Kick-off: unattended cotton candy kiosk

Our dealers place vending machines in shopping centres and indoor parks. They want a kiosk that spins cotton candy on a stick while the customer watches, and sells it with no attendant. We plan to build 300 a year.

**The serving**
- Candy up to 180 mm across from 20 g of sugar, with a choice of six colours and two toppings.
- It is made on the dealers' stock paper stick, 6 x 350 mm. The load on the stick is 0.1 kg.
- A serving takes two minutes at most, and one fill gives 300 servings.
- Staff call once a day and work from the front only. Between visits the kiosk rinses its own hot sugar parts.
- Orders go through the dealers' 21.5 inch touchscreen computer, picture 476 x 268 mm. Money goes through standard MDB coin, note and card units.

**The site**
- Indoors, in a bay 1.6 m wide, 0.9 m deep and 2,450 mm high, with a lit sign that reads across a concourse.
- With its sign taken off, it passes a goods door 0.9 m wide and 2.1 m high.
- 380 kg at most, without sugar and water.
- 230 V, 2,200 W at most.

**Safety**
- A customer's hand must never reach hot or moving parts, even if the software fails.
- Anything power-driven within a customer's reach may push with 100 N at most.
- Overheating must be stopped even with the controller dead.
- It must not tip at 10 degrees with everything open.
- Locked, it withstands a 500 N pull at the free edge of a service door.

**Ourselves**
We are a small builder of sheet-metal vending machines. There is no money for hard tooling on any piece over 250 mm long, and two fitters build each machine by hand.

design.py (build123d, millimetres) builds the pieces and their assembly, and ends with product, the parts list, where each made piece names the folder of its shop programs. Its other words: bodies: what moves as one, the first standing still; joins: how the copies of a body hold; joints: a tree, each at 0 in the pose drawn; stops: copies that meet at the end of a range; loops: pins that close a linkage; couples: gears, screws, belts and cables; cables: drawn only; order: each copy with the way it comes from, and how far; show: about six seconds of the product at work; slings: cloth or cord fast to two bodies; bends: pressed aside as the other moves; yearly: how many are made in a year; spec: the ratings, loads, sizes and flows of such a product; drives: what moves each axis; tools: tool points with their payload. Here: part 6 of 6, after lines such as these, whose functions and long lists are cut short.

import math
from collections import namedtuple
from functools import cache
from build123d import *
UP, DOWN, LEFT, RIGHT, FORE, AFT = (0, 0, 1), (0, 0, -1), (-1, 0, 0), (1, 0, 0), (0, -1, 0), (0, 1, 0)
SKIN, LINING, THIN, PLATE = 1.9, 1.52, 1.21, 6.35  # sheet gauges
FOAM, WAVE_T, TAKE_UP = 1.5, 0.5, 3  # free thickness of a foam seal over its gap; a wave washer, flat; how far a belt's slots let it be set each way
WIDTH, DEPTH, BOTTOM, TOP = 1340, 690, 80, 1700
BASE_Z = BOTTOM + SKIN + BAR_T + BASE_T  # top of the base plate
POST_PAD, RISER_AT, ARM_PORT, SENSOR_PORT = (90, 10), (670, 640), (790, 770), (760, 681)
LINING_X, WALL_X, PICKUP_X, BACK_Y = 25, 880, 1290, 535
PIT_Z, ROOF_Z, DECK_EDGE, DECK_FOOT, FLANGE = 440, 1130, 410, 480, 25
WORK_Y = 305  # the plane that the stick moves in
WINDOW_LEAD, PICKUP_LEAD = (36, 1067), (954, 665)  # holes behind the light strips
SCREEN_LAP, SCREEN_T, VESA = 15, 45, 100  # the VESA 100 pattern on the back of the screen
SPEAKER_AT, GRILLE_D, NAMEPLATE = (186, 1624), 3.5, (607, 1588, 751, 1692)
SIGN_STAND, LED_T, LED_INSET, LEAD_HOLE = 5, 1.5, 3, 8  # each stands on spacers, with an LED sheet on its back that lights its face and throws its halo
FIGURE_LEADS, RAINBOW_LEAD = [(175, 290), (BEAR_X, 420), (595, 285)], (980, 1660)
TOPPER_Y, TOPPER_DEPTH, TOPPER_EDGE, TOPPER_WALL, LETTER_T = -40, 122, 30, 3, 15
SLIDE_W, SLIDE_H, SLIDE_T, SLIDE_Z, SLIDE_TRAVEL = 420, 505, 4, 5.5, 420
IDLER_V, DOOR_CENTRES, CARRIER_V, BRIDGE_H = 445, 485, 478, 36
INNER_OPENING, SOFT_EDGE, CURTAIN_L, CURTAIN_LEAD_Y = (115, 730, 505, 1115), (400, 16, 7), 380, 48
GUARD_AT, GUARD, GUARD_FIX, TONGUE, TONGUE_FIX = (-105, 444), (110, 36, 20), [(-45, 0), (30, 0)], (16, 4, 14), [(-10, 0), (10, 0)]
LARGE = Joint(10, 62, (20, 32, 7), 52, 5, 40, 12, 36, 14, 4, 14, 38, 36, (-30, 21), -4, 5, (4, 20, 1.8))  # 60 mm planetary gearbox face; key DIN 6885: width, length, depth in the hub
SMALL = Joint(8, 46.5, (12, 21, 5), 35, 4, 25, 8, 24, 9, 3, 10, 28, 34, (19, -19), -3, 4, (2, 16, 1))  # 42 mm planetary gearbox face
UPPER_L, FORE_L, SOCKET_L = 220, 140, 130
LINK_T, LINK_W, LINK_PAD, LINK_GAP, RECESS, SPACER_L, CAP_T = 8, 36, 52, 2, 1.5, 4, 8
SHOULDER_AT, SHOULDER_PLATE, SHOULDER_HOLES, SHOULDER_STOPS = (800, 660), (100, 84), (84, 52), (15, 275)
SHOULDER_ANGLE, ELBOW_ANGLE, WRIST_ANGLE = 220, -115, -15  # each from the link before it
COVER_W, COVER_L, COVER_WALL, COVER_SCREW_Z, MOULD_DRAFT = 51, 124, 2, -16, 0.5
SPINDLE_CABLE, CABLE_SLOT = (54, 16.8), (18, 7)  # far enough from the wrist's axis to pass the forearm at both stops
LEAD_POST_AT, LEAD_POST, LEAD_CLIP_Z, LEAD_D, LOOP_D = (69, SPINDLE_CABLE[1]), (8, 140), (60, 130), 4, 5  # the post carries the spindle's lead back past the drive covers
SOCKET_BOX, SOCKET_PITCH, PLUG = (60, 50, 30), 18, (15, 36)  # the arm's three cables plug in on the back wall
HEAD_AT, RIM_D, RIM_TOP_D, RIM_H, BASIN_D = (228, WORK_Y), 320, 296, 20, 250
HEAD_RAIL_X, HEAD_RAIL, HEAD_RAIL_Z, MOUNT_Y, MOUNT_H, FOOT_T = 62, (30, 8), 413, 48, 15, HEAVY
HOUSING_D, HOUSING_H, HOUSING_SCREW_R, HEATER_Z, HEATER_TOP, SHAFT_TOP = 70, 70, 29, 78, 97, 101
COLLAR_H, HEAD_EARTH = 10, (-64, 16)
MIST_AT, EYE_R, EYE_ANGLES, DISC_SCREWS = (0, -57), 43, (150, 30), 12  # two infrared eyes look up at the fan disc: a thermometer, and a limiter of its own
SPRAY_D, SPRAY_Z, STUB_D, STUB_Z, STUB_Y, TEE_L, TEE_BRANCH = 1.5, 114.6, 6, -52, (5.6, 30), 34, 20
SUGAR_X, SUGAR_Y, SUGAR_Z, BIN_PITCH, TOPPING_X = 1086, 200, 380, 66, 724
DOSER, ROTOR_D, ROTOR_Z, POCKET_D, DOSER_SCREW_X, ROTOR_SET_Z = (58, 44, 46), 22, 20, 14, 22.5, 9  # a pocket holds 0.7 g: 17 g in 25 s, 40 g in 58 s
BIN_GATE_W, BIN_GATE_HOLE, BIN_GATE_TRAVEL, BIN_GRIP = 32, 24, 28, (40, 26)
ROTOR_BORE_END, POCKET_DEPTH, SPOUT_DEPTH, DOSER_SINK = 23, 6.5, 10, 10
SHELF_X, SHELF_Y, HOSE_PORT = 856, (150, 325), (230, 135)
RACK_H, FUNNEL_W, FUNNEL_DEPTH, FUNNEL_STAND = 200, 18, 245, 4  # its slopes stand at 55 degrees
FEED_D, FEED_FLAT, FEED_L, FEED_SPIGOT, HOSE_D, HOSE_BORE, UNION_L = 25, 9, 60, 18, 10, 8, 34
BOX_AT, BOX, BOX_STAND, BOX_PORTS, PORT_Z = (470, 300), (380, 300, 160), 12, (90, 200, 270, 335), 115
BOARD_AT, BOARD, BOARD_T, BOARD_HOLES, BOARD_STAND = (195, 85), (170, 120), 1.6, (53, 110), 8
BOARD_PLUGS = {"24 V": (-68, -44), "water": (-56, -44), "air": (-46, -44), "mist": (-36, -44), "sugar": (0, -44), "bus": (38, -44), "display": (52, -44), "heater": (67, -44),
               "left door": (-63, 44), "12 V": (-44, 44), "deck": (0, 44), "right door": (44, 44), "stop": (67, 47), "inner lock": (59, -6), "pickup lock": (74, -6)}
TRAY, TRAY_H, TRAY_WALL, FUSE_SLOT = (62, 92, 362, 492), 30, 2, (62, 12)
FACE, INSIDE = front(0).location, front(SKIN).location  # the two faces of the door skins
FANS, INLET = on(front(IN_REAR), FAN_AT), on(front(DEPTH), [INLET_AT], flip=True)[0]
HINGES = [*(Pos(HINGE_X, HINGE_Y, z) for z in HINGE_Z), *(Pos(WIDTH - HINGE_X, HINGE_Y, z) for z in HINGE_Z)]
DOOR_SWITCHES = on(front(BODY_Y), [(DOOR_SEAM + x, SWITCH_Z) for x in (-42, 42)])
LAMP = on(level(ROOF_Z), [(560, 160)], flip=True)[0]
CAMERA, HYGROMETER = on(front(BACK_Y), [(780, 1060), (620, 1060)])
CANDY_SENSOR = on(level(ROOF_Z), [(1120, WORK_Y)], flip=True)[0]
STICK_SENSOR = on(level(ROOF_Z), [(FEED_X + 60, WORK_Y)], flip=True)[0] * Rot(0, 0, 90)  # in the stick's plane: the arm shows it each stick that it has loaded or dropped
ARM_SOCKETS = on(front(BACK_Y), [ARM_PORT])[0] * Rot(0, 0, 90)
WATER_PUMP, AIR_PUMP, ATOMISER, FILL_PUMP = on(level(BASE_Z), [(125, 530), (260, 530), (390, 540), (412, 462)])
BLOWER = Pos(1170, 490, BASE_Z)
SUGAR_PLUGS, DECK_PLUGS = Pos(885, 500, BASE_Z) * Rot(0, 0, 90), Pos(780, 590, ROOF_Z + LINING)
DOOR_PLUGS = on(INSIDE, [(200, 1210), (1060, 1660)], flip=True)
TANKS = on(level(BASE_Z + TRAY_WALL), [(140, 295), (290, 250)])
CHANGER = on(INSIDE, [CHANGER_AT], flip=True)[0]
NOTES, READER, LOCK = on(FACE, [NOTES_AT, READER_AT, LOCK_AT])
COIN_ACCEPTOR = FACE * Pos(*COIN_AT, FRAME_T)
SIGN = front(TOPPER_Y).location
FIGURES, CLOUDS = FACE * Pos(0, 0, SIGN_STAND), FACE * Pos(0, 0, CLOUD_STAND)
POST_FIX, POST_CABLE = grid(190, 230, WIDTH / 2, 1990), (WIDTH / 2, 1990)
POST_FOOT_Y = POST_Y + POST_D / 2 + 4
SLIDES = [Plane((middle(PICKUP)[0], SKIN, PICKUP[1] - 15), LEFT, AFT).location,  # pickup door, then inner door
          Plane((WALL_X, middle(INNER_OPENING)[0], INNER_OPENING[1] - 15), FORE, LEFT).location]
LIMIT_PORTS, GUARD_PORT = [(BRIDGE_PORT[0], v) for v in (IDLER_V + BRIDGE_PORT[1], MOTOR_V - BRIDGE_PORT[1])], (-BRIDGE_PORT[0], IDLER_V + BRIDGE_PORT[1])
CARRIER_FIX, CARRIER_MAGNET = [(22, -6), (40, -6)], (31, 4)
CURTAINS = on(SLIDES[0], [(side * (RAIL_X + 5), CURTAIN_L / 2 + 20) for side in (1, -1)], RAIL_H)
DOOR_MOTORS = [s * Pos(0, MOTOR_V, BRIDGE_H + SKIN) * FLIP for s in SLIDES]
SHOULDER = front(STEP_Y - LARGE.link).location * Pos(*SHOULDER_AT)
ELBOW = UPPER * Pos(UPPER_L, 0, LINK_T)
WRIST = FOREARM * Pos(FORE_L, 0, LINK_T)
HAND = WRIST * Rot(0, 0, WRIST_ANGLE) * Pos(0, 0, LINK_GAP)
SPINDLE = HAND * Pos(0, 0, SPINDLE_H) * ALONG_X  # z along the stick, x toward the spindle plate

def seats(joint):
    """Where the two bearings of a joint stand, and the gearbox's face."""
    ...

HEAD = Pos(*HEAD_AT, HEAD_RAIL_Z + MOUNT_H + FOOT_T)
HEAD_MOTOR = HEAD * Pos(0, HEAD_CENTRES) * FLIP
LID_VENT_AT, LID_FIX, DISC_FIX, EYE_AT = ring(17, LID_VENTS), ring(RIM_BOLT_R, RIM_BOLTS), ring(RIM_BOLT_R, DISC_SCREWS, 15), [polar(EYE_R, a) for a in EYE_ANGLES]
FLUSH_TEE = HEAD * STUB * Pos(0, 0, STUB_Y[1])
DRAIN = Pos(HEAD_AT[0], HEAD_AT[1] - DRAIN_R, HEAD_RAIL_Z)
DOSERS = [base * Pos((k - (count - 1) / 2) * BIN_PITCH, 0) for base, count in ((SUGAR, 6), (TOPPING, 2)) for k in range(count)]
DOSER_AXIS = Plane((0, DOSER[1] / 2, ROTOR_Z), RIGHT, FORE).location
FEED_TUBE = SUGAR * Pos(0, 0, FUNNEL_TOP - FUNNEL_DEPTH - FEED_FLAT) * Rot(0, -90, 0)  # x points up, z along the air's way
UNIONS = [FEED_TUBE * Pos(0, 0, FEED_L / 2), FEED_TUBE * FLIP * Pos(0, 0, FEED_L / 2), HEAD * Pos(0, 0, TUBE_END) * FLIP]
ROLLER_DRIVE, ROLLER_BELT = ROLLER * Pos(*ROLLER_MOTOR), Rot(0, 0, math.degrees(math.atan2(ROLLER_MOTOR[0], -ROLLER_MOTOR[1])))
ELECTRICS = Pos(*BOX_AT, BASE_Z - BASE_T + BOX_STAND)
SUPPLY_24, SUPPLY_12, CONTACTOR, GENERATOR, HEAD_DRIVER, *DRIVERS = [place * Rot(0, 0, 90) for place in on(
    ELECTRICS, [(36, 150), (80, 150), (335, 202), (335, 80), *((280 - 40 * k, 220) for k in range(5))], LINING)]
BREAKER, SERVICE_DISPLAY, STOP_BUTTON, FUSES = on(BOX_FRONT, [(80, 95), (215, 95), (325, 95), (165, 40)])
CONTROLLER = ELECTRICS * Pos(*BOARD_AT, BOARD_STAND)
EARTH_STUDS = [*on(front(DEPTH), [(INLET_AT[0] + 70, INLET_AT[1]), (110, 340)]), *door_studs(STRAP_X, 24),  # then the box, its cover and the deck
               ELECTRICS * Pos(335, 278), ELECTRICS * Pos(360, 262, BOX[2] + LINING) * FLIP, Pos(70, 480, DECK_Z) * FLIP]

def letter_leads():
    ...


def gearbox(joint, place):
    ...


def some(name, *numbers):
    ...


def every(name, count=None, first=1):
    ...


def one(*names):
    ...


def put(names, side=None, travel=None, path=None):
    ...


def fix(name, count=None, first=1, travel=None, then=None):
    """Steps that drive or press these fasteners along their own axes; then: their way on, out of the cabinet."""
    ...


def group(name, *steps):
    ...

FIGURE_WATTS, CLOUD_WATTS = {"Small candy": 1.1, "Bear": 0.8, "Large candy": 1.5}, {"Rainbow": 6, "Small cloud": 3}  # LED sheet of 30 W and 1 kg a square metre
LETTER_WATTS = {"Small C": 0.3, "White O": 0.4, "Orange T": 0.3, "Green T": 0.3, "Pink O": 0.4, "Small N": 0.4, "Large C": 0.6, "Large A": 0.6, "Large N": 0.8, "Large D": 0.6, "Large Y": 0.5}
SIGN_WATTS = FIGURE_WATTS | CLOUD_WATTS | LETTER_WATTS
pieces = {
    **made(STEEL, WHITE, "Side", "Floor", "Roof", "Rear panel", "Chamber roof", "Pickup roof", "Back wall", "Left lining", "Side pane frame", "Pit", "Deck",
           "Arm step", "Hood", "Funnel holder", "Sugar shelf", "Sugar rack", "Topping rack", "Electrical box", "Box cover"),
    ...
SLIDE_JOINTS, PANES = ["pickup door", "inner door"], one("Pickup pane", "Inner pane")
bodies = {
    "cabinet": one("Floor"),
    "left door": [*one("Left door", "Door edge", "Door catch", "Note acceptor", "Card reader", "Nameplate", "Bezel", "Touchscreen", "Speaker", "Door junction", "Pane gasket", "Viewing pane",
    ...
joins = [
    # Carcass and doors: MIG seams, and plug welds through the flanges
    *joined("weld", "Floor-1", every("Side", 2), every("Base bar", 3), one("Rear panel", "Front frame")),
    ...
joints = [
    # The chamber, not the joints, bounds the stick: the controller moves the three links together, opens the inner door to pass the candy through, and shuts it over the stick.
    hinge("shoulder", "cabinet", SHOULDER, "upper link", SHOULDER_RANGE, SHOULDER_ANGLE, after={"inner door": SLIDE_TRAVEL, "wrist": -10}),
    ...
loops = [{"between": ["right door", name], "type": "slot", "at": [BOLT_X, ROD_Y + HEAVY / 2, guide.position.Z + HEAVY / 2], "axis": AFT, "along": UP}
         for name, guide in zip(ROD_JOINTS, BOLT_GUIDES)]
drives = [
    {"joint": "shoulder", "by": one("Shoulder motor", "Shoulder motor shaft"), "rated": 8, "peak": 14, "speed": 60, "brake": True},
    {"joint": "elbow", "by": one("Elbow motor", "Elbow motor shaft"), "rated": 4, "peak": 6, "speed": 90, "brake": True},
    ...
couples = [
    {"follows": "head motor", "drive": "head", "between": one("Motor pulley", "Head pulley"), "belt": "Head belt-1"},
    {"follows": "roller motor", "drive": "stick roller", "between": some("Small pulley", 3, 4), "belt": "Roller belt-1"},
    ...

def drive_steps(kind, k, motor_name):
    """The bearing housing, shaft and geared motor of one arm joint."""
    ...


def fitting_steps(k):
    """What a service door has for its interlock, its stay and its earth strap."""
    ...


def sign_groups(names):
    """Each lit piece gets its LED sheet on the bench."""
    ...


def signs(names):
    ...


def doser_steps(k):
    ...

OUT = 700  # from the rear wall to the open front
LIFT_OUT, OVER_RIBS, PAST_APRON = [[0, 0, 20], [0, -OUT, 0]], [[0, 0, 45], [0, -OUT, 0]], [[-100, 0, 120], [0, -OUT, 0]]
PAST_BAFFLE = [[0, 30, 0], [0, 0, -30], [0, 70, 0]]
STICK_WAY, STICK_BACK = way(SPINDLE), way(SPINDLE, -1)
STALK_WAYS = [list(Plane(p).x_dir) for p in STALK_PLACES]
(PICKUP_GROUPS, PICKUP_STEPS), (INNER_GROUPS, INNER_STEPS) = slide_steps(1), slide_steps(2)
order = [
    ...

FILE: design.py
    put(every("Head rail", 2), FORE, OUT), put("Funnel holder-1", FORE, OUT),
    put("Back wall-1", FORE, OUT), put("@chamber roof", FORE, OUT), put("Pickup roof-1", FORE, OUT), put("Pit-1", FORE, OUT), put("@step", FORE, OUT), put("Mullion-1", FORE, 100),
    put("Pickup lining-1", FORE, OUT), put(some("Upright", 1, 3), FORE, 100), put("Left lining-1", FORE, OUT), put(every("Hinge backing", 4), FORE, 50), put("@front frame", FORE, 50),
    put([*every("Hinge bracket", 4), *every("Rod keeper", 2), *one("Lock keeper", "Lift stop")], FORE, 50), put(every("Castor", 4), DOWN, 50), *fix("Castor screw"),

    # Services
    put("Large grommet-5", path=OVER_RIBS), put("Wall grommet-2", path=[[-20, 0, 20], [0, -OUT, 0]]), put(one("Wall grommet", "Small grommet"), path=[[0, -200, 0], *PAST_APRON]),
    put([*every("Fan", 2), *every("Insect screen", 2)], FORE, OUT), *fix("Fan screw"), put("Mains inlet-1", AFT, 50), *fix("Gear screw", 2, 27), put(every("Door switch", 2), FORE, 50), *fix("Gear screw", 4, 29),
    put(one("Water pump", "Air pump", "Atomiser"), path=LIFT_OUT), put("Fill pump-1", path=LIFT_OUT), put("Sugar blower-1", path=LIFT_OUT), put("Junction block-1", path=[[0, 0, 200], [0, -OUT, 0]]),
    *fix("Pump screw", travel=220), put("Junction block-2", path=OVER_RIBS), *fix("Gear screw", 2, 33, travel=40), put("Tank tray-1", path=LIFT_OUT),
    group("electrics", put("Electrical box-1"), *fix("Board standoff"), *fix("Earth stud", 1, 7), put(every("Large grommet", 4), AFT, 20), put("Controller board-1", UP, 170), *fix("Board screw"),
          put([*one("Motion supply", "Logic supply", "Contactor", "Induction generator", "Head driver"), *every("Stepper driver", 4)], UP, 170), *fix("Gear screw", 18), *fix("Earth nut", 1, 7)),
    group("box cover", put("Box cover-1"), *fix("Earth stud", 1, 8), *fix("Earth nut", 1, 8), put(one("Breaker", "Service display", "Stop button", "Fuse block"), FORE, 50), *fix("Gear screw", 8, 19)),
    put("@electrics", path=LIFT_OUT), *fix("Box screw", travel=200), *fix("Earth nut", 1, travel=20, then=[[0, 0, 100], [0, -OUT, 0]]),
    *fix("Earth nut", 1, 2, travel=60, then=[[0, 0, -140], [0, -OUT, 0]]), *fix("Earth nut", 2, 3), *fix("Stay nut", 2), put("@box cover", path=LIFT_OUT), *fix("Box cover screw"),

    # The chamber and the head
    put(["Chamber lamp-1", *every("Optical sensor", 2)], path=[[0, 0, -60], [0, -OUT, 0]]), put(one("Camera", "Humidity sensor"), path=[[-60, 0, 0], [0, -OUT, 0]]),
    put("Arm socket box-1", path=[[0, -20, 0], [-60, 0, 0], [0, -OUT, 0]]), *fix("Sensor screw", travel=50),
    group("tube strap", put("Rinse jacket-1"), put("Tube strap-1", DOWN, 70), put("Sugar tube-1", DOWN, 190), put("Jacket ring-1", DOWN, 30), put("Jacket ring-2", UP, 10), put("Rinse stub-1", AFT, 20)),
    group("head shaft", put("Head shaft-1"), put("Tube bush-1", UP, 20)),
    group("cup", put("Sugar cup-1"), put("Fan disc-1", DOWN, 20), *fix("Disc washer"), *fix("Disc screw")),
    group("head", put("Head housing-1"), put(one("Head bearing", "Head bearing inner ring"), DOWN, 80), put("Bearing spring-1", DOWN, 80), put(one("Head spacer", "Head sleeve"), DOWN, 80),
          put(["Head bearing-2", "Head bearing inner ring-2"], DOWN, 30), put("Head foot-1", DOWN, 30), *fix("Housing screw, thread lock"), put("@head shaft", UP, 140),
          put([*one("Head thermometer", "Head limiter"), *every("Heater post", 3)], UP, 120), *fix("Heater screw", 3), put("Heating plate-1", UP, 50), *fix("Heater screw", 3, 4),
          put(one("Head motor", "Head motor shaft"), UP, 50), *fix("Head motor screw, thread lock"), put(one("Head pulley", "Motor pulley"), DOWN, 40),
          *fix("Head set screw, thread lock", travel=30), {"put": ["Head belt-1"], "in_place": "wound"}, put("@tube strap", DOWN, 190), *fix("Strap screw, thread lock"), put("Hose union-3", DOWN, 30), put("Flush tee-1", AFT, 20),
          put("Mist nozzle-1", UP, 20), *fix("Head washer", 1, 6), *fix("Earth screw"), put("@cup", UP, 30),
          *fix("Head washer", 4, travel=30), *fix("Cup screw"), put("Head lid-1", UP, 30), *fix("Lid washer"), *fix("Lid bolt"), *fix("Head washer", 1, 5), *fix("Lid plug")),
    put(every("Head mount", 4), UP, 20), put("@head", path=[[0, 0, 260], [0, -OUT, 0]]), *fix("Mount nut"), put("Drain funnel-1", path=[[0, 0, 200], [0, -OUT, 0]]),
    group("deck", put("Deck-1"), *fix("Rim standoff"), *fix("Earth stud", 1, 9), *fix("Earth nut", 1, 9), put("Stick claw-1", UP, 60), *fix("Deck screw", 2, 6)),
    put("@deck", path=[[0, 0, 160], [0, -OUT, 0]]), *fix("Deck screw", 5, travel=170),
    put("Side pane-1", path=[[20, 0, 0], [0, -OUT, 0]]), put("Side pane frame-1", path=[[20, 0, 0], [0, -OUT, 0]]), *fix("Side pane screw"),
    group("basin", put("Basin floor-1"), put(one("Air ring", "Basin collar"), UP, 50), put("Basin wall-1", UP, 100), put("Basin rim-1", UP, 50)),
    put("@basin", path=[[0, 0, 160], [0, -OUT, 0]]), *fix("Rim screw"),
    group("hood", put("Hood-1"), put("Filter mat-1", UP, 50)), put("@hood", path=[[0, 0, -60], [0, -OUT, 0]]), *fix("Hood screw"),
    put("Stick guide-1", path=[[0, 0, -60], [0, -OUT, 0]]), *fix("Guide screw", travel=60),
    put("Shaper bracket-1", path=[[0, 0, -60], [0, -OUT, 0]]), *fix("Shaper screw", travel=70), put("Shaper blade-1", path=[[0, -60, 0], [0, 0, -60], [0, -OUT, 0]]),
    *fix("Blade screw"), *fix("Blade nut"),

    # Sugar, toppings and sticks
    group("funnel", put("Sugar funnel-1"), put("Funnel cheek-1", FORE, 30), put("Funnel cheek-2", AFT, 30), put("Feed tube-1", DOWN, 30), *fix("Funnel standoff"),
          put("Hose union-1", LEFT, 30), put("Hose union-2", RIGHT, 30)),
    put("Funnel gasket-1", path=[[0, 0, -20], [0, -80, 0], [-40, 0, 0], [0, -OUT, 0]]), put("@funnel", path=[[0, 0, -5], [0, -72, 0], [-25, 0, 8], [0, -OUT, 0]]), *fix("Funnel screw"),
    group("sugar rack", put("Sugar rack-1"), put(every("Rack grommet", 6), AFT, 30)), group("topping rack", put("Topping rack-1"), put(every("Rack grommet", 2, 7), AFT, 30)),
    put(["@sugar rack", "@topping rack"], path=LIFT_OUT), *fix("Rack screw", travel=RACK_H + 20, then=[[0, -OUT, 0]]),
    *(doser_steps(k) for k in range(1, 9)), put([f"@doser {k}" for k in range(1, 9)], path=LIFT_OUT), *fix("Doser screw", travel=60),
    group("chute", put("Chute-1"), put("Chute ramp-1", RIGHT, 30), put("Chute cheek-1", RIGHT, 30)),
    group("magazine", put("Magazine front-1"), put(every("Magazine wall", 2), AFT, 30), put("Magazine end-1", AFT, 30), put("Stripper brush-1", UP, 130)),
    group("feeder front", put("Feeder frame-1"), *fix("Gate stud")),
    group("stick feed", put("Stick roller-1"), *fix("Roller drive pin"), *fix("Roller tail pin"), *fix("Roller set screw"), put("@feeder front", FORE, 50), put("Feeder frame-2", AFT, 50),
          put("Roller bush-1", FORE, 50), put("Roller bush-2", AFT, 50), *fix("Bush screw"), put("@magazine", UP, 200), *fix("Magazine screw"), put("@chute", RIGHT, 100),
          *fix("Chute screw"), put("Magazine gate-1", FORE, 30), *fix("Gate nut"),
          put(one("Roller motor", "Roller motor shaft"), AFT, 30), *fix("Gearmotor screw, thread lock", 2, 5), put(some("Small pulley", 3, 4), FORE, 30), *fix("Pulley set screw, thread lock", 2, 3),
          {"put": ["Roller belt-1"], "in_place": "wound"}),
    put("@stick feed", path=[[0, 0, 10], [0, -OUT, 0]]), *fix("Feeder screw", travel=30, then=[[-140, 0, 0], [0, -OUT, 0]]),

    # The inner door slides in on its partition
    *INNER_GROUPS, group("partition", put("Partition-1"), *fix("Rail stud", 6, 7), *INNER_STEPS), put("@partition", FORE, OUT), *fix("Partition screw"), *fix("Sill screw"),
    *(group(f"bin {k}", put(f"Bin-{k}"), put(f"Bin gate-{k}", FORE, 110), *fix("Bin gate screw", 1, k), put(f"Bin cap-{k}", UP, 15)) for k in range(1, 9)),
    put([f"@bin {k}" for k in range(1, 9)], path=[[0, 0, SPOUT_DEPTH + 3], [0, -OUT, 0]]),
    put(one("Clean tank", "Waste tank"), path=[[0, 0, TRAY_H + 5], [0, -OUT, 0]]),

    # The arm, from the shoulder out
    group("shoulder drive", *drive_steps("Shoulder", 1, "Shoulder motor"), put("Shoulder plate-1", FORE, 30), *fix("Shoulder gearbox screw, thread lock"), *fix("Stop pin", 2),
          put("Home sensor-1", FORE, 20), put("Shoulder seal-1", FORE, 20)),
    *(group(f"cover {k}", put(f"Drive cover-{k}"), put(f"Cable grip-{k}", AFT, 20)) for k in (1, 2)),
    *(group(name, *drive_steps("Joint", k, motor_name), put(link, FORE, 30), *fix("Gearbox screw, thread lock", 4, 4 * k - 3), *fix("Stop pin", 1, k + 2), *fix("Home magnet", 1, k),
            put(f"Home sensor-{k + 1}", FORE, 20), put(f"Joint seal-{k}", FORE, 20), put(f"@cover {k}", AFT, 140), *fix("Cover screw", 2, 2 * k - 1))
      for k, name, link, motor_name in ((1, "upper link", "Upper link-1", "Elbow motor"), (2, "forearm", "Forearm-1", "Wrist motor"))),
    group("socket", put("Socket-1"), put("Stick grip-1", STICK_BACK, 25)),
    group("spindle plate", put("Spindle plate-1"), put("Lead post-1", AFT, 20), *fix("Block screw, thread lock", 1, 3), put(every("Lead clip", 2), AFT, 100)),
    group("hand", put("Spindle block-1"), put(one("Spindle bearing", "Spindle bearing inner ring"), STICK_BACK, 40), put(one("Spindle spacer", "Spindle sleeve"), STICK_BACK, 40),
          put(["Spindle bearing-2", "Spindle bearing inner ring-2"], STICK_BACK, 40), put("Spindle shaft-1", STICK_BACK, 50),
          put("@socket", STICK_WAY, 20), *fix("Spindle set screw, thread lock", 1, 2), put("@spindle plate", AFT, 30),
          *fix("Block screw, thread lock", 2), *fix("Home magnet", 1, 3), put("Spindle grommet-1", AFT, 30), put("Paper stick-1", STICK_WAY, 50)),
    put("@shoulder drive", path=[[0, -190, 0], [-100, 0, 0], [0, -300, 0]]), *fix("Shoulder plate screw, thread lock", travel=40, then=PAST_APRON),
    put("@upper link", path=[[0, -100, 0], [-100, 0, 120], [0, -400, 0]]), put("Shoulder cap-1", path=[[0, -30, 0], *PAST_APRON]),
    *fix("Shoulder hub screw, thread lock", travel=40, then=PAST_APRON),
    put("@forearm", path=[[0, -130, 0], [0, 0, 120], [0, -400, 0]]), put("Elbow cap-1", path=[[0, -30, 0], *PAST_APRON]),
    *fix("Elbow hub screw, thread lock", travel=40, then=PAST_APRON),
    put("@hand", FORE, 400), *fix("Wrist hub screw, thread lock"),  # the spindle's motor lies over these screws, and goes in after them
    put(one("Spindle motor", "Spindle motor shaft"), path=[[15 * v for v in STICK_BACK], [0, -400, 0]]), *fix("Stepper screw, thread lock", travel=40, then=[[0, -400, 0]]),
    *fix("Spindle set screw, thread lock", 1, travel=25, then=[[0, -400, 0]]),
    put("Spindle cover-1", FORE, 400), *fix("Cover screw", 1, 5),
    put("Waste tray-1", path=[[0, 0, 60], [-36, 0, 0], [0, -40, 0], [-64, 0, 85], [0, -OUT, 0]]),

    # The doors are dressed on the bench and dropped on their hinges, standing open
    *sign_groups(SIGN_WATTS),
    group("awning", put("Awning-1"), put("Awning batten-1", AFT, 30)),
    group("left door", put("Left door-1"), put("Door edge-1", LEFT, 150), put([*every("Hinge lug", 2), *every("Door baffle", 2)], AFT, 80), put("Door catch-1", AFT, 80),
          *fix("Door stud", 12), *fix("Hinge pin", 2), put(every("Baffle grommet", 2), UP, 20), put(every("Door grommet", 3), AFT, 90), put(one("Deck seal", "Roof seal"), AFT, 20), put("Seam seal-1", RIGHT, 20),
          put([*one("Window halo", "Bezel", "Nameplate", "Note acceptor", "Card reader"), *every("Sign spacer", 6)], FORE, 160), put(signs(FIGURE_WATTS), FORE, 30),
          put("Window light strip-1", FORE, 20), put("Window frame-1", FORE, 30), put("@awning", FORE, 50), *fix("Window screw", 4, travel=95), *fix("Trim screw", 7), *fix("Figure screw"),
          *fix("Nameplate screw"), *fix("Payment screw"), put(one("Pane gasket", "Touchscreen", "Speaker", "Door junction"), AFT, 90), put("Viewing pane-1", AFT, 90),
          put([*some("Glass clamp", 1, 3, 4), *every("Screen strap", 2)], AFT, 90), put("Glass clamp-2", path=PAST_BAFFLE), *fix("Screen screw"),
          *fix("Door nut", 2), put(every("Door nut", 2, 3), path=PAST_BAFFLE), *fix("Door nut", 8, 5), *fitting_steps(1)),
    *PICKUP_GROUPS, group("throat head", put("Throat head-1"), put(every("Small grommet", 2, 2), UP, 20)),
    group("right door", put("Right door-1"), put("Door edge-2", RIGHT, 150), put([*every("Hinge lug", 2, 3), *every("Rod guide", 2), *one("Coin cup", "Pickup throat")], AFT, 80), *fix("Door stud", 2, 13),
          *fix("Rail stud", 6), *fix("Hinge pin", 2, 3), put("Door grommet-4", AFT, 90), put(one("Lock body", "Lock core"), FORE, 60), *fix("Lock screw"), put("Lock cam-1", AFT, 50), *fix("Cam screw, thread lock"),
          put([*one("Pickup halo", "Coin panel"), *every("Rainbow spacer", 7)], FORE, 30), put("Pickup light strip-1", FORE, 20), put("Pickup frame-1", FORE, 30),
          put("Coin acceptor-1", FORE, 130), put("@Rainbow", FORE, 30), put("@Small cloud", FORE, 30), *fix("Window screw", 4, 5), *fix("Trim screw", 4, 8), *fix("Coin screw"),
          *fix("Rainbow screw"), put("Coin flap-1", path=[[0, 0, -1], [0, -40, 0]]), put(["Coin changer-1", "Door junction-2"], AFT, 90), *fix("Door nut", 2, 13), *fitting_steps(2), *PICKUP_STEPS,
          put(every("Light curtain", 2), AFT, 80), put("@throat head", AFT, 90), *fix("Throat screw", then=[[0, 0, 45], [0, 90, 0]]), put("Sill seal-1", AFT, 20),
          put("Upper rod-1", path=[[0, 0, -10], [0, 3, 0], [-3, 0, 0], [0, 50, 0]]), put("Lower rod-1", path=[[0, 0, 10], [0, 50, 0]]), *fix("Rod screw, thread lock")),
    put("Door gasket-1", FORE, 60), put(every("Hinge washer"), UP, 20),
    put("@left door", path=[[0, 0, 15], [-300, 0, 0]]) | {"turn": {"at": list(HINGES[0].position), "axis": list(DOWN), "angle": 90}},
    put("@right door", path=[[0, 0, 15], [300, 0, 0]]) | {"turn": {"at": list(HINGES[2].position), "axis": list(UP), "angle": 90}},
    {"put": every("Door stay", 2), "in_place": "tied"},  # the stays' eyes are hooked under their nuts

    # The topper
    group("post", put("Post foot-1"), put("Post-1", UP, 30)),
    group("topper back", put("Topper back-1"), *fix("Topper nut")),
    group("topper", put("Topper-1"), put([*every("Topper pillar", 4), *every("Stalk pillar", 2)], AFT, 130), put(every("Sign spacer", 22, 7), FORE, 30),
          put(signs(LETTER_WATTS), FORE, 30), *fix("Letter screw"),
          *(put(f"Stalk-{k + 1}", side, 90) for k, side in enumerate(STALK_WAYS)), *fix("Stalk screw"), put(every("Star", 2), FORE, 30), *fix("Star screw"),
          put("@topper back", AFT, 30), *fix("Topper screw")),
    put("@post", UP, 30), *fix("Post bolt"), put("Roof grommet-1", UP, 500), put("@topper", FORE, 150), *fix("Post screw"), put("Post grommet-1", AFT, 30),
]


def cable(d, *corners, finish="black rubber"):
    """A cable round these corners, bent at 3.5 diameters; a body's name carries the corners after it."""
    body, points = "cabinet", []
    for corner in corners:
        if isinstance(corner, str):
            body = corner
        else:
            points.append((body, Vector(corner)))
    runs = [b - a for (_, a), (_, b) in zip(points, points[1:])]
    through = [(*points[0], runs[0])]
    for k, (body, corner) in enumerate(points[1:-1]):
        before, after = runs[k], runs[k + 1]
        cut = min(3.5 * d * math.tan(math.radians(before.get_angle(after)) / 2), before.length * (0.48 if k else 0.95), after.length * (0.48 if k < len(runs) - 2 else 0.95))
        through += [(body, corner - before.normalized() * cut, before), (body, corner + after.normalized() * cut, after)]
    through.append((*points[-1], runs[-1]))
    return {"d": d, "finish": finish, "through": [[body, [round(v, 2) for v in p], [round(v, 4) for v in run.normalized()]] for body, p, run in through]}


def at(place, x=0, y=0, z=0):
    return tuple((place * Pos(x, y, z)).position)


def arch(a, b, z):
    """Up from one terminal, across, and down on the other."""
    return [a, (a[0], a[1], z), (b[0], b[1], z), b]


def behind(a, b, y):
    """The same on the back of a door."""
    return [a, (a[0], y, a[2]), (b[0], y, b[2]), b]


def leave(terminal, port, right=0, up=0):
    """From a terminal in the electrical box, through a port, to the cable way behind it."""
    x, y, z = at(ELECTRICS, BOX_PORTS[port] + right, BOX[1], PORT_Z + up)
    return [terminal, (terminal[0], terminal[1], z), (x, y - 40, z), (x, RISER_AT[1] - up, z)]


def rise(start, z):
    return [*start, (*start[-1][:2], z)]


def plug(name):
    return at(CONTROLLER, *BOARD_PLUGS[name], BOARD_T)


def deck_plug(k, row=0):
    return at(DECK_PLUGS, 11 * k - 42, 16 * row - 16, 24)


def to_deck(k, row, *corners):
    x, y, z = deck_plug(k, row)
    return [*corners, (x, y, corners[-1][2]), (x, y, z)]


def limit_lead(k):
    """From a limit switch, through the bridge that carries it."""
    slide, (x, v) = SLIDES[k // 2], LIMIT_PORTS[k % 2]
    return [at(slide, CARRIER_MAGNET[0] + 7, v, BRIDGE_H - 5.5), at(slide, x, v, BRIDGE_H - 5.5), at(slide, x, v, BRIDGE_H + 20 + 5 * (k % 2))]


def to_arm(k, d, dx, dz):
    """From a driver to the back of the socket box."""
    x, z = ARM_PORT[0] + dx, ARM_PORT[1] + dz
    return cable(d, *rise(leave(at(DRIVERS[k], -45, 0, 76), 1, 8 * k - 20, 10), z), (x, BACK_Y + 50, z), (x, BACK_Y + 8, z))


def from_socket(k, out):
    return [at(ARM_SOCKETS, (k - 2) * SOCKET_PITCH, SOCKET_BOX[1] / 2 + PLUG[1] + y, SOCKET_BOX[2] / 2) for y in (0, out)]


def guard_lead(k, out=30):
    """To a guard lock, through the bridge that carries it."""
    return [at(SLIDES[k], GUARD_PORT[0], v, BRIDGE_H + z) for v, z in ((GUARD_PORT[1], out), (GUARD_PORT[1], -10), (GUARD_AT[1] + GUARD[1] / 2, -10))]


def purge(k, way_down, outlet):
    """From the collar of an infrared eye, over the head's foot, to the air pump."""
    (x, y), aside = EYE_AT[k], math.copysign(41.5, EYE_AT[k][0])
    return cable(4, at(HEAD, x, y + 7, 20), at(HEAD, aside, 125, 20), *arch(at(HEAD, aside, 125, 20), at(AIR_PUMP, *outlet, 50), way_down)[1:], finish=HOSE)


def home_lead(place, tail):
    """From a home sensor, along the corner of the drive cover, to the plug on the motor's encoder."""
    x, y = SMALL.sensor
    return [at(place, x, y, -LINK_T), at(place, x + 0.8, y - 0.8, -30), at(place, x + 0.8, y - 0.8, tail + 24), at(place, 13.4, -13.4, tail + 24)]


def door_loop(studs, k, drop, finish):
    """From a stud in the front frame, in a loop that hangs behind the shut door, to a stud in the door's top."""
    (x, _, z), (u, v, w) = at(studs[k]), at(studs[k + 2])
    return cable(3, at(studs[k], z=10), (x, 60, z), (x, 60, z - drop), ("left door", "right door")[k], (u, v, z - drop), (u, v, w - 10), finish=finish)


def curtain_lead(k):
    start, end = at(CURTAINS[k], 0, CURTAIN_L / 2 - 10, 12), at(DOOR_PLUGS[1], 56 * k - 28, -12, 20)
    return cable(2.5, "right door", start, *((x, CURTAIN_LEAD_Y, z) for x, z in (start[::2], (start[0], end[2]), end[::2])), end)


def fused(k, d, terminal, z):
    """From a way of the fuse block, over the gear in the box."""
    return cable(d, at(FUSES, 8 * k - 24), *arch(at(FUSES, 8 * k - 24, 0, -22), terminal, z))


def to_sheet(wall, hole, depth):
    """From behind a wall, through its hole, to the LED sheet in front of it."""
    return [at(wall, hole[0] - 1.4, hole[1], -depth), at(wall, hole[0] - 1.4, hole[1], SIGN_STAND - LED_T)]


def jumpers(body, wall, leads):
    """From one LED sheet to the next."""
    return [cable(2.5, body, *to_sheet(wall, (a[0] + 2.8, a[1]), 20)[::-1], *to_sheet(wall, b, 20)) for a, b in zip(leads, leads[1:])]


ELBOW_TAIL, WRIST_TAIL, NIPPLE = seats(SMALL)[2] - 101, seats(SMALL)[2] - 91, -LINK_T - COVER_L - 8
ALL_DRIVERS = [*DRIVERS[::-1], HEAD_DRIVER]
LETTER_CHAIN = letter_leads()[6:] + letter_leads()[5::-1]  # along the lower word, and back along the upper
EYE, LIMITER = (at(HEAD, *spot, -FOOT_T) for spot in EYE_AT)
LEAD_AT = (LEAD_POST_AT[0] - (LEAD_POST[0] + LEAD_D) / 2 - 1, LEAD_POST_AT[1])
HOSE, EARTH = "white plastic", "#9bb820 plastic"
FEED_Z, (FEED_OUT, FEED_IN, HEAD_IN) = FEED_TUBE.position.Z, (at(union, z=UNION_L / 2) for union in UNIONS)

# Supply rails
#   230 V 10 A: inlet, earth-leakage breaker, then the logic supply and the contactor; after the contactor, the motion supply and the induction generator.
#   24 V 25 A, from the motion supply to the fuse block: 5 A for each of four stepper drivers (7 A in all), 15 A for the head driver (10 A at peak),
#   10 A for the controller's power outputs and the payment units (7 A).
#   12 V 12.5 A, from the logic supply to the controller, which fuses each branch (left door 7 A, deck and right door 3 A, stop circuit 1 A) and makes its own 5 V from either rail.
# Drives and sensors; each cable has cores for both poles, and for the encoder, brake and sensor of what it reaches
#   Shoulder motor, brake and encoder: stepper driver 1, 8 mm hybrid cable; its home switch has a 3 mm lead to the same driver.
#   Elbow and wrist motors, brakes, encoders and home switches: stepper drivers 2 and 3, 5 mm cables to the socket box; a plugged loop goes on to the grip in each drive cover.
#   The three encoders are absolute, so the arm never searches: the home switches only check them in passing.
#   Spindle motor and index encoder: stepper driver 4, likewise, with a 4 mm loop that is clipped to the lead post. Head motor and Hall encoder: head driver, 7 mm cable.
#   Heating plate and its cut-outs: induction generator, 6 mm glass-braided cable with earth. Head thermometer: 3 mm lead to the generator's terminals,
#   where its limit contact (opens at 240 C) lies in the enable line, and from where its reading goes on to the controller.
#   Head limiter: 3 mm lead of its own to the contactor, whose coil it opens at 250 C. The air pump runs whenever the head is hot, and keeps both eyes clean.
#   Sugar dosers and blower: controller's low-side switches and inputs, sugar trunk, junction block 1. Pumps and atomiser: the same, a lead each.
#   The waste tank's float switch lies in the water pump's lead. The fill pump hangs on the atomiser's lead, behind its level switch.
#   Topping dosers, stick roller, inner door with its limit switches, fans, lamp, letters and chamber sensors: deck trunk, junction block 2. Camera: USB to the touchscreen.
#   Pickup door with its limit switches and light curtain, coin units and lights: right door trunk. Touchscreen, note and card units, lights: left door trunk.
#   The payment units hang on the controller's MDB port, by cores of their own in both door trunks. Drivers, touchscreen and service display share its RS-485 line.
#   The two door motors have a bridge each on the controller, which limits their force, and reverses them when the curtain is broken or an encoder stalls.
#   Each sliding pane has a guard lock, on a 3 mm lead from the controller; its contact is closed only while the pane is shut and locked.
#   Each lock's solenoid is fed through the other's contact: whatever the program does, the two panes are never open together.
#   The pickup lock's contact also feeds the five drivers' safe torque off inputs (by the bus cable), the generator's enable and the gates of the inner door's bridge.
#   The stop button, both door switches and the head limiter lie in series with the contactor's coil: any of them cuts heater and drives, and the arm's three brakes close.
cables = [
    # Mains and earth; ring terminals and plugs are undrawn
    cable(9, at(INLET, z=-45), at(ELECTRICS, BOX_PORTS[3], 45, PORT_Z), at(BREAKER, 4, 4, -46), at(BREAKER, 4, 4)),
    cable(3, at(INLET, -10, 0, -45), at(INLET, -10, 0, -62), at(EARTH_STUDS[0], z=62), at(EARTH_STUDS[0], z=10), finish=EARTH),
    cable(3, at(INLET, 10, 0, -45), at(ELECTRICS, BOX_PORTS[3] - 10, 278, PORT_Z), at(EARTH_STUDS[6], z=60), at(EARTH_STUDS[6], z=10), finish=EARTH),
    cable(3, at(EARTH_STUDS[7], z=10), at(EARTH_STUDS[7], z=135), at(EARTH_STUDS[6], 25, 0, 7), at(EARTH_STUDS[6], 2, 0, 7), finish=EARTH),
    cable(3, at(EARTH_STUDS[1], 2, 0, 7), at(EARTH_STUDS[1], 22, 0, 7), (132, 560, 398), at(HEAD, -96, HEAD_EARTH[1], -35), at(HEAD, -96, HEAD_EARTH[1], 30),
          at(HEAD, *HEAD_EARTH, 30), at(HEAD, *HEAD_EARTH, WAVE_T + 4), finish=EARTH),
    cable(3, at(EARTH_STUDS[1], z=10), at(EARTH_STUDS[1], z=30), (100, 560, 398), (70, 480, 398), at(EARTH_STUDS[8], z=10), finish=EARTH),
    *(door_loop(EARTH_STUDS[2:], k, 135, EARTH) for k in (0, 1)),
    # Mains in the electrical box
    cable(6, at(BREAKER, -5, 4), at(BREAKER, -5, 4, -30), at(ELECTRICS, 75, 50, 128), at(SUPPLY_12, -50, 0, 126), at(SUPPLY_12, -50, 0, 97)),
    cable(6, at(BREAKER, 0, -6), at(BREAKER, 0, -6, -60), at(ELECTRICS, 305, 130, 104), at(CONTACTOR, -25, 10, 102), at(CONTACTOR, -25, 10, 78)),
    cable(6, *arch(at(CONTACTOR, 25, 12, 78), at(SUPPLY_24, 90, 0, 124), 258)),
    cable(6, *arch(at(CONTACTOR, 0, -14, 78), at(GENERATOR, 40, -22, 60), 210)),
    # Low-voltage rails and the bus
    fused(0, 7, at(SUPPLY_24, -40, 0, 124), 255), fused(3, 5, plug("24 V"), 230), fused(6, 6, at(HEAD_DRIVER, 20, 0, 76), 251),
    *(fused(k, 5, at(driver, 20, 0, 76), 244) for k, driver in zip((5, 4, 2, 1), DRIVERS)),
    cable(5, *arch(at(SUPPLY_12, -72, 0, 97), plug("12 V"), 235)),
    cable(3, *arch(plug("bus"), at(ALL_DRIVERS[0], -20, 10, 76), 196)),
    *(cable(3, *arch(at(a, -20 + 8 * (k % 2), 0, 76), at(b, -20 + 8 * (k % 2), 0, 76), 196)) for k, (a, b) in enumerate(zip(ALL_DRIVERS, ALL_DRIVERS[1:]))),
    cable(3, *arch(plug("heater"), at(GENERATOR, 0, 24, 60), 182)),
    cable(4, plug("display"), (*plug("display")[:2], at(SERVICE_DISPLAY)[2]), at(SERVICE_DISPLAY, z=-18), at(SERVICE_DISPLAY)),
    # The stop circuit
    cable(3, plug("stop"), (*plug("stop")[:2], at(STOP_BUTTON)[2]), at(STOP_BUTTON, -4, 0, -18), at(STOP_BUTTON, -4)),
    cable(3, at(STOP_BUTTON, 5), at(STOP_BUTTON, 5, 0, -125), at(CONTACTOR, -10, 0, 94), at(CONTACTOR, -10, 0, 78)),
    cable(3, *rise(leave(at(CONTACTOR, -28, -5, 78), 2, -8, 14), 300), (720, 520, 300), at(DOOR_SWITCHES[0], 0, -102, 9), at(DOOR_SWITCHES[0], 0, -8, 9)),
    cable(3, *rise(leave(at(CONTACTOR, -28, -12, 78), 2, 0, 14), 300), (740, 520, 300), at(DOOR_SWITCHES[1], 0, -102, 9), at(DOOR_SWITCHES[1], 0, -8, 9)),
    # The arm
    cable(8, *rise(leave(at(DRIVERS[0], -45, 0, 76), 1, 10, 0), SHOULDER_AT[1]), (SHOULDER_AT[0], 600, SHOULDER_AT[1]), at(gearbox(LARGE, SHOULDER), z=-143)),
    cable(3, *rise(leave(at(DRIVERS[0], -33, 10, 76), 1, 12, 10), SENSOR_PORT[1]), (SENSOR_PORT[0], 600, SENSOR_PORT[1]), (SENSOR_PORT[0], 430, SENSOR_PORT[1]),
          at(SHOULDER, *LARGE.sensor, -40), at(SHOULDER, *LARGE.sensor, -LINK_T)),
    to_arm(1, LOOP_D, -5, -4), to_arm(2, LOOP_D, 5, 0), to_arm(3, LEAD_D, -2, 6),
    cable(LOOP_D, *from_socket(1, 20), (715, 514, 600), (680, 514, 490), "upper link", at(ELBOW, z=NIPPLE - 26), at(ELBOW, z=ELBOW_TAIL)),
    cable(LOOP_D, *from_socket(2, 45), (670, 522, 590), (590, 522, 545), "forearm", at(WRIST, z=NIPPLE - 28), at(WRIST, z=WRIST_TAIL)),
    cable(LEAD_D, *from_socket(3, 70), (640, 529, 620), (545, 529, 570), (510, 510, 660), "hand", *(at(HAND, *LEAD_AT, z) for z in (-170, -50)),
          *(at(HAND, SPINDLE_CABLE[0] + 4, SPINDLE_CABLE[1], z) for z in (-20, 11.6)), at(HAND, 30, 18, 11.6), at(HAND, 18, 15, 22)),
    cable(2.5, "upper link", *home_lead(ELBOW, ELBOW_TAIL)), cable(2.5, "forearm", *home_lead(WRIST, WRIST_TAIL)),
    # Head, water and sugar
    cable(7, *rise(leave(at(HEAD_DRIVER, -45, 0, 76), 0, 10, -8), 390), (340, 648, 390), (340, 475, 390), (340, 475, 555), at(HEAD_MOTOR, z=-122), at(HEAD_MOTOR, z=-95)),
    cable(6, *rise(leave(at(GENERATOR, 25, 0, 60), 0, 10, 10), 378), (352, 630, 378), (352, WORK_Y, 378), (352, WORK_Y, 450), at(HEAD, 42, 0, 17), at(HEAD, 42, 0, HEATER_Z),
          finish="white fabric"),
    cable(3, *(start := rise(leave(at(GENERATOR, 25, 20, 60), 0, -8, 14), 372)), (EYE[0], *start[-1][1:]), (*EYE[:2], 372), EYE),
    cable(3, *(start := rise(leave(at(CONTACTOR, -28, 2, 78), 0, -14, 9), 366)), (LIMITER[0], *start[-1][1:]), (*LIMITER[:2], 366), LIMITER),
    cable(3, *arch(at(ATOMISER, 24, -22, 80), at(FILL_PUMP, 15, 12, 50), 200)),
    cable(3, at(TANKS[1], 14, -85, 198), at(TANKS[1], 14, -85, 225), at(TANKS[1], 14, 250, 225), at(WATER_PUMP, 20, -12, 227), at(WATER_PUMP, 20, -12, 55)),
    *(cable(4, *(start := leave(plug(name), 0, -12, -10 + 6 * k)), (at(unit)[0] + 15, *start[-1][1:]), at(unit, 15, 15, start[-1][2] - BASE_Z), at(unit, 15, 15, height))
      for k, (name, unit, height) in enumerate((("water", WATER_PUMP, 55), ("air", AIR_PUMP, 50), ("mist", ATOMISER, 80)))),
    cable(9, *(start := leave(plug("sugar"), 2, 8, -10)), (760, 650, 280), (890, 620, 280), at(SUGAR_PLUGS, 40, 0, 180), at(SUGAR_PLUGS, 40, 0, 24)),

    *(cable(4, at(d * DOSER_AXIS, z=-62), at(d * DOSER_AXIS, z=-148 - 12 * k), at(SUGAR_PLUGS, 12 * k - 40, 0, SUGAR_Z + ROTOR_Z - BASE_Z), at(SUGAR_PLUGS, 12 * k - 40, 0, 24))
      for k, d in enumerate(DOSERS[:6])),
    cable(5, *arch(at(SUGAR_PLUGS, 30, -17, 24), at(BLOWER, -50, 30, 60), 180)),
    # The upper deck and the topper
    cable(10, *to_deck(0, 2, *rise(leave(plug("deck"), 1, -6, -8), 1230))),
    cable(4, *to_deck(0, 0, at(ROLLER_DRIVE, z=-62), at(ROLLER_DRIVE, z=-86), (504, 380, 1190), (504, 574, 1190))),
    *(cable(4, at(d * DOSER_AXIS, z=-62), at(d * DOSER_AXIS, z=-140), at(DECK_PLUGS, 30 * k - 35, -60, 14), at(DECK_PLUGS, 30 * k - 35, -25, 14)) for k, d in enumerate(DOSERS[6:])),
    cable(5, *to_deck(1, 0, at(DOOR_MOTORS[1], z=-62), at(DOOR_MOTORS[1], z=-93))),
    cable(2.5, *to_deck(7, 0, *limit_lead(2))), cable(2.5, *to_deck(6, 0, *limit_lead(3))),
    cable(4, at(LAMP), at(LAMP, z=-20), at(LAMP, 70, 0, -20), (630, 575, ROOF_Z + 20), at(DECK_PLUGS, -50, -15, 20 - LINING)),
    cable(3, at(STICK_SENSOR), at(STICK_SENSOR, z=-14), (at(STICK_SENSOR)[0], 585, ROOF_Z + 14), at(DECK_PLUGS, -50, -5, 14 - LINING)),
    cable(3, *rise(leave(plug("inner lock"), 1, 6, -11), 1258), (832, 580, 1258), (832, guard_lead(1)[0][1], 1258), *guard_lead(1, 12)),
    cable(3, *to_deck(8, 1, at(CANDY_SENSOR), at(CANDY_SENSOR, z=-50), at(CANDY_SENSOR, 0, WORK_Y - 590, -50))),
    *(cable(4, *to_deck(k, 1, at(fan, 0, -60, 20), at(fan, 0, -215, 20), at(fan, 0, -215, 98))) for k, fan in zip((2, 6), FANS)),
    cable(4, at(CAMERA), at(CAMERA, z=-92), (RISER_AT[0] + 10, 627, 1060), (RISER_AT[0] + 10, 627, 1222), (72, 627, 1222), (72, 55, 1222),
          "left door", (40, 52, 1480), (110, 75, 1480), (110, SKIN + SCREEN_T, 1480)),
    cable(3, *to_deck(3, 2, at(HYGROMETER), at(HYGROMETER, z=-92), (RISER_AT[0] - 6, 627, 1060), (RISER_AT[0] - 6, 627, 1175))),
    cable(3, *to_deck(4, 1, *to_sheet(SIGN, LETTER_CHAIN[0], TOPPER_DEPTH - 30)[::-1], at(SIGN, *POST_CABLE, 30 - TOPPER_DEPTH),
                      (WIDTH / 2, POST_FOOT_Y, POST_CABLE[1]), (WIDTH / 2, POST_FOOT_Y, 1560), (WIDTH / 2, 590, 1560))),
    *jumpers("cabinet", SIGN, LETTER_CHAIN),
    # The left door: its trunk runs up beside the hinges, and twists as the door opens
    cable(10, *rise(leave(plug("left door"), 0, -1, 0), 360), (57, 640, 360), (57, 400, 360), (57, 130, 170), (57, 50, 170), "left door", (45, 30, 480), (45, 30, 1210), (110, 12, 1210),
          at(DOOR_PLUGS[0], -35, 0, 10)),
    cable(6, "left door", *behind(at(DOOR_PLUGS[0], 5, -5, 20), (230, SKIN + SCREEN_T, 1330), 70)),
    cable(3, "left door", *behind((SPEAKER_AT[0], SKIN + SCREEN_T, 1540), (SPEAKER_AT[0], SKIN + 24, SPEAKER_AT[1]), 62)),
    cable(4, "left door", *behind(at(DOOR_PLUGS[0], 18, 0, 20), at(READER), 60)),
    cable(4, "left door", at(DOOR_PLUGS[0], 28, 10, 20), at(DOOR_PLUGS[0], 28, 10, 48), at(NOTES, 30, -304, -50), at(NOTES, 30, -54, -50)),
    cable(2.5, "left door", at(DOOR_PLUGS[0], -20, 12, 20), at(DOOR_PLUGS[0], -20, 12, 32), (53, 27, 1190), (53, 27, FIGURE_LEADS[0][1]), *to_sheet(FACE, FIGURE_LEADS[0], 27)),
    *jumpers("left door", FACE, FIGURE_LEADS),
    cable(3, "left door", at(DOOR_PLUGS[0], -20, 4, 20), at(DOOR_PLUGS[0], -20, 4, 42), (52, 34, 1198), (52, 34, 1120), at(FACE, *WINDOW_LEAD, -18), at(FACE, *WINDOW_LEAD)),
    # The right door
    cable(10, *rise(leave(plug("right door"), 2, -8, -2), 305), (1303, 642, 305), (1303, 180, 305), (1268, 120, 305), (1268, 50, 305), "right door", (1308, 34, 620), (1308, 34, 1652),
          (1220, 14, 1652), at(DOOR_PLUGS[1], 35, 8, 12)),
    cable(5, "right door", *behind(at(DOOR_PLUGS[1], z=20), at(DOOR_MOTORS[0], z=-62), 122)),
    *(cable(2.5, "right door", *(lead := limit_lead(k)), (1030 + 10 * k, lead[-1][1], 1660), at(DOOR_PLUGS[1], 10 * k - 30, 0, 20)) for k in (0, 1)),
    *(curtain_lead(k) for k in (0, 1)),
    cable(3, *rise(leave(plug("pickup lock"), 2, 8, 6), 318), (1303, 634, 318), (1303, 180, 318), (1256, 120, 318), (1256, 60, 318), "right door", (1308, 48, 640), (1308, 48, 1125),
          (1290, *guard_lead(0)[0][1:]), *guard_lead(0)),
    cable(5, "right door", at(DOOR_PLUGS[1], 35, -10, 8), (1305, 10, 1670), (1305, 10, 380), at(CHANGER, 69, -65, 8)),
    cable(4, "right door", at(CHANGER, 45, -95, 50), at(CHANGER, 45, -166, 50), at(COIN_ACCEPTOR, 23, 0, -64)),
    cable(3, "right door", at(DOOR_PLUGS[1], 35, -3, 17), (1309, 19, 1663), (1309, 19, PICKUP_LEAD[1]), at(FACE, *PICKUP_LEAD, -19), at(FACE, *PICKUP_LEAD)),
    cable(3, "right door", at(DOOR_PLUGS[1], -35, 0, 14), at(INSIDE, *RAINBOW_LEAD, -14), at(CLOUDS, *RAINBOW_LEAD, -LED_T)),
    cable(2.5, "right door", *behind(at(CLOUDS, 1060, 1420, -LED_T), at(CLOUDS, 1060, 1320, -LED_T), -10)),
    # Hoses: the fill pump tops the atomiser up. The water pump only rinses: through the tee and up the jacket into the hot, spinning cup, and never into the sugar tube.
    # The water leaves by the floss outlets and drains from the basin; the air pump then blows the jacket dry.
    # The feed tube is an ejector: it draws each dose out of the funnel, and the blower's air carries it to the head.
    cable(8, *arch(at(TANKS[0], 0, -130, 243), at(WATER_PUMP, -30, 0, 55), 372), finish=HOSE),
    cable(6, (inlet := at(FLUSH_TEE, z=TEE_L - 12)), *arch((inlet[0], 420, inlet[2]), at(WATER_PUMP, -10, -12, 55), inlet[2])[1:], finish=HOSE),
    cable(4, *arch(at(FLUSH_TEE, 0, TEE_BRANCH, 8), at(AIR_PUMP, -28, -12, 50), 338), finish=HOSE), purge(0, 352, (-28, 12)), purge(1, 290, (10, -15)),
    cable(6, at(TANKS[0], 16, -130, 243), at(TANKS[0], 16, -130, 266), (at(FILL_PUMP)[0], 120, 366), at(FILL_PUMP, 0, -12, 230), at(FILL_PUMP, 0, -12, 50), finish=HOSE),
    cable(6, *arch(at(FILL_PUMP, -15, 10, 50), at(ATOMISER, -8, -22, 80), 204), finish=HOSE), cable(6, *arch(at(AIR_PUMP, -10, 0, 50), at(ATOMISER, -22, -6, 80), 200), finish=HOSE),
    cable(6, at(HEAD, *MIST_AT, -FOOT_T), at(HEAD, *MIST_AT, -60), (at(ATOMISER)[0], 248, 366), at(ATOMISER, z=270), at(ATOMISER, z=95), finish=HOSE),
    cable(10, *arch(at(DRAIN, z=-18), at(TANKS[1], 0, -85, 198), 360), finish=HOSE),
    cable(HOSE_D, at(BLOWER, 45, -60, FEED_Z - BASE_Z), (1215, SUGAR_Y, FEED_Z), FEED_IN, finish=HOSE),
    cable(HOSE_D, FEED_OUT, (990, SUGAR_Y, FEED_Z), (910, *HOSE_PORT), (430, *HOSE_PORT), (430, WORK_Y, 296), (*HEAD_AT, 296), HEAD_IN, finish=HOSE),
]


def arm(upper, fore, hand):
    """The joints' values for these angles of the three links."""
    return {"shoulder": upper - SHOULDER_ANGLE, "elbow": fore - upper - ELBOW_ANGLE, "wrist": hand - fore - WRIST_ANGLE}


product = {
    "name": "Cotton candy vending robot",
    "yearly": 300,
    "pieces": pieces, "bodies": bodies, "joins": joins, "joints": joints, "drives": drives, "couples": couples, "order": order, "cables": cables,
    "loops": loops, "slings": [["Door stay-1", "cabinet", "left door"], ["Door stay-2", "cabinet", "right door"]],
    "bends": [["Door gasket-1", edge] for edge in every("Door edge", 2)],  # a door's hinge edge wipes over the gasket as it opens
    "stops": [*({"joint": f"bin gate {k}", "at": end, "between": [f"{piece}-{k}", f"Bin-{k}"]} for k in range(1, 9) for end, piece in ((0, "Bin gate"), (BIN_GATE_TRAVEL, "Bin gate screw"))),
              *({"joint": name, "at": end, "between": [PANES[k], f"Door buffer-{4 * k + n}"]} for k, name in enumerate(SLIDE_JOINTS) for end, n in ((0, 1), (SLIDE_TRAVEL, 3)))],
    "tools": [{"on": "Socket-1", "at": list((SPINDLE * Pos(0, 0, SOCKET_L)).position), "payload_kg": 0.1}],
    "show": [
        {"move": {**arm(230, 140, 95), "stick roller": -120, "head": 720}, "seconds": 0.6},
        {"move": {**arm(230, 140, 104), "head": 1080}, "seconds": 0.2},
        {"move": {**arm(205, 107, 150), "head": 1800, "sugar doser 1": 180}, "seconds": 0.5},
        {"move": {**arm(205, 107, 180), "head": 2880, "spindle": 360}, "seconds": 0.4},
        {"move": {**arm(200, 105, 176), "head": 5040, "spindle": 1440, "sugar doser 2": 180}, "seconds": 1, "steady": True},
        {"move": {**arm(205, 107, 132), "spindle": 1800}, "seconds": 0.6},
        {"move": {**arm(230, 140, 104), "inner door": SLIDE_TRAVEL}, "seconds": 0.6},
        {"move": {**arm(230, 140, 60), "spindle": 2160, "topping doser 1": 180}, "seconds": 0.7},
        {"move": arm(200, 61, 14), "seconds": 0.8},
        {"move": {"inner door": 0}, "seconds": 0.5},
        {"move": {"pickup door": SLIDE_TRAVEL}, "light": True, "seconds": 0.6},
    ],
    "spec": {"size": [None, None, 2450], "grams": 380000, "volts": 230, "watts": 2200, "hot": {"Fan disc-1": 220, "Sugar cup-1": 200, "Heating plate-1": 150},
             "flows": [{"of": "air", "bar": 0.04, "in": list(at(UNIONS[1], z=UNION_L / 2 - 2)), "out": list(at(UNIONS[0], z=UNION_L / 2 - 2)), "bore": 3}]},
}
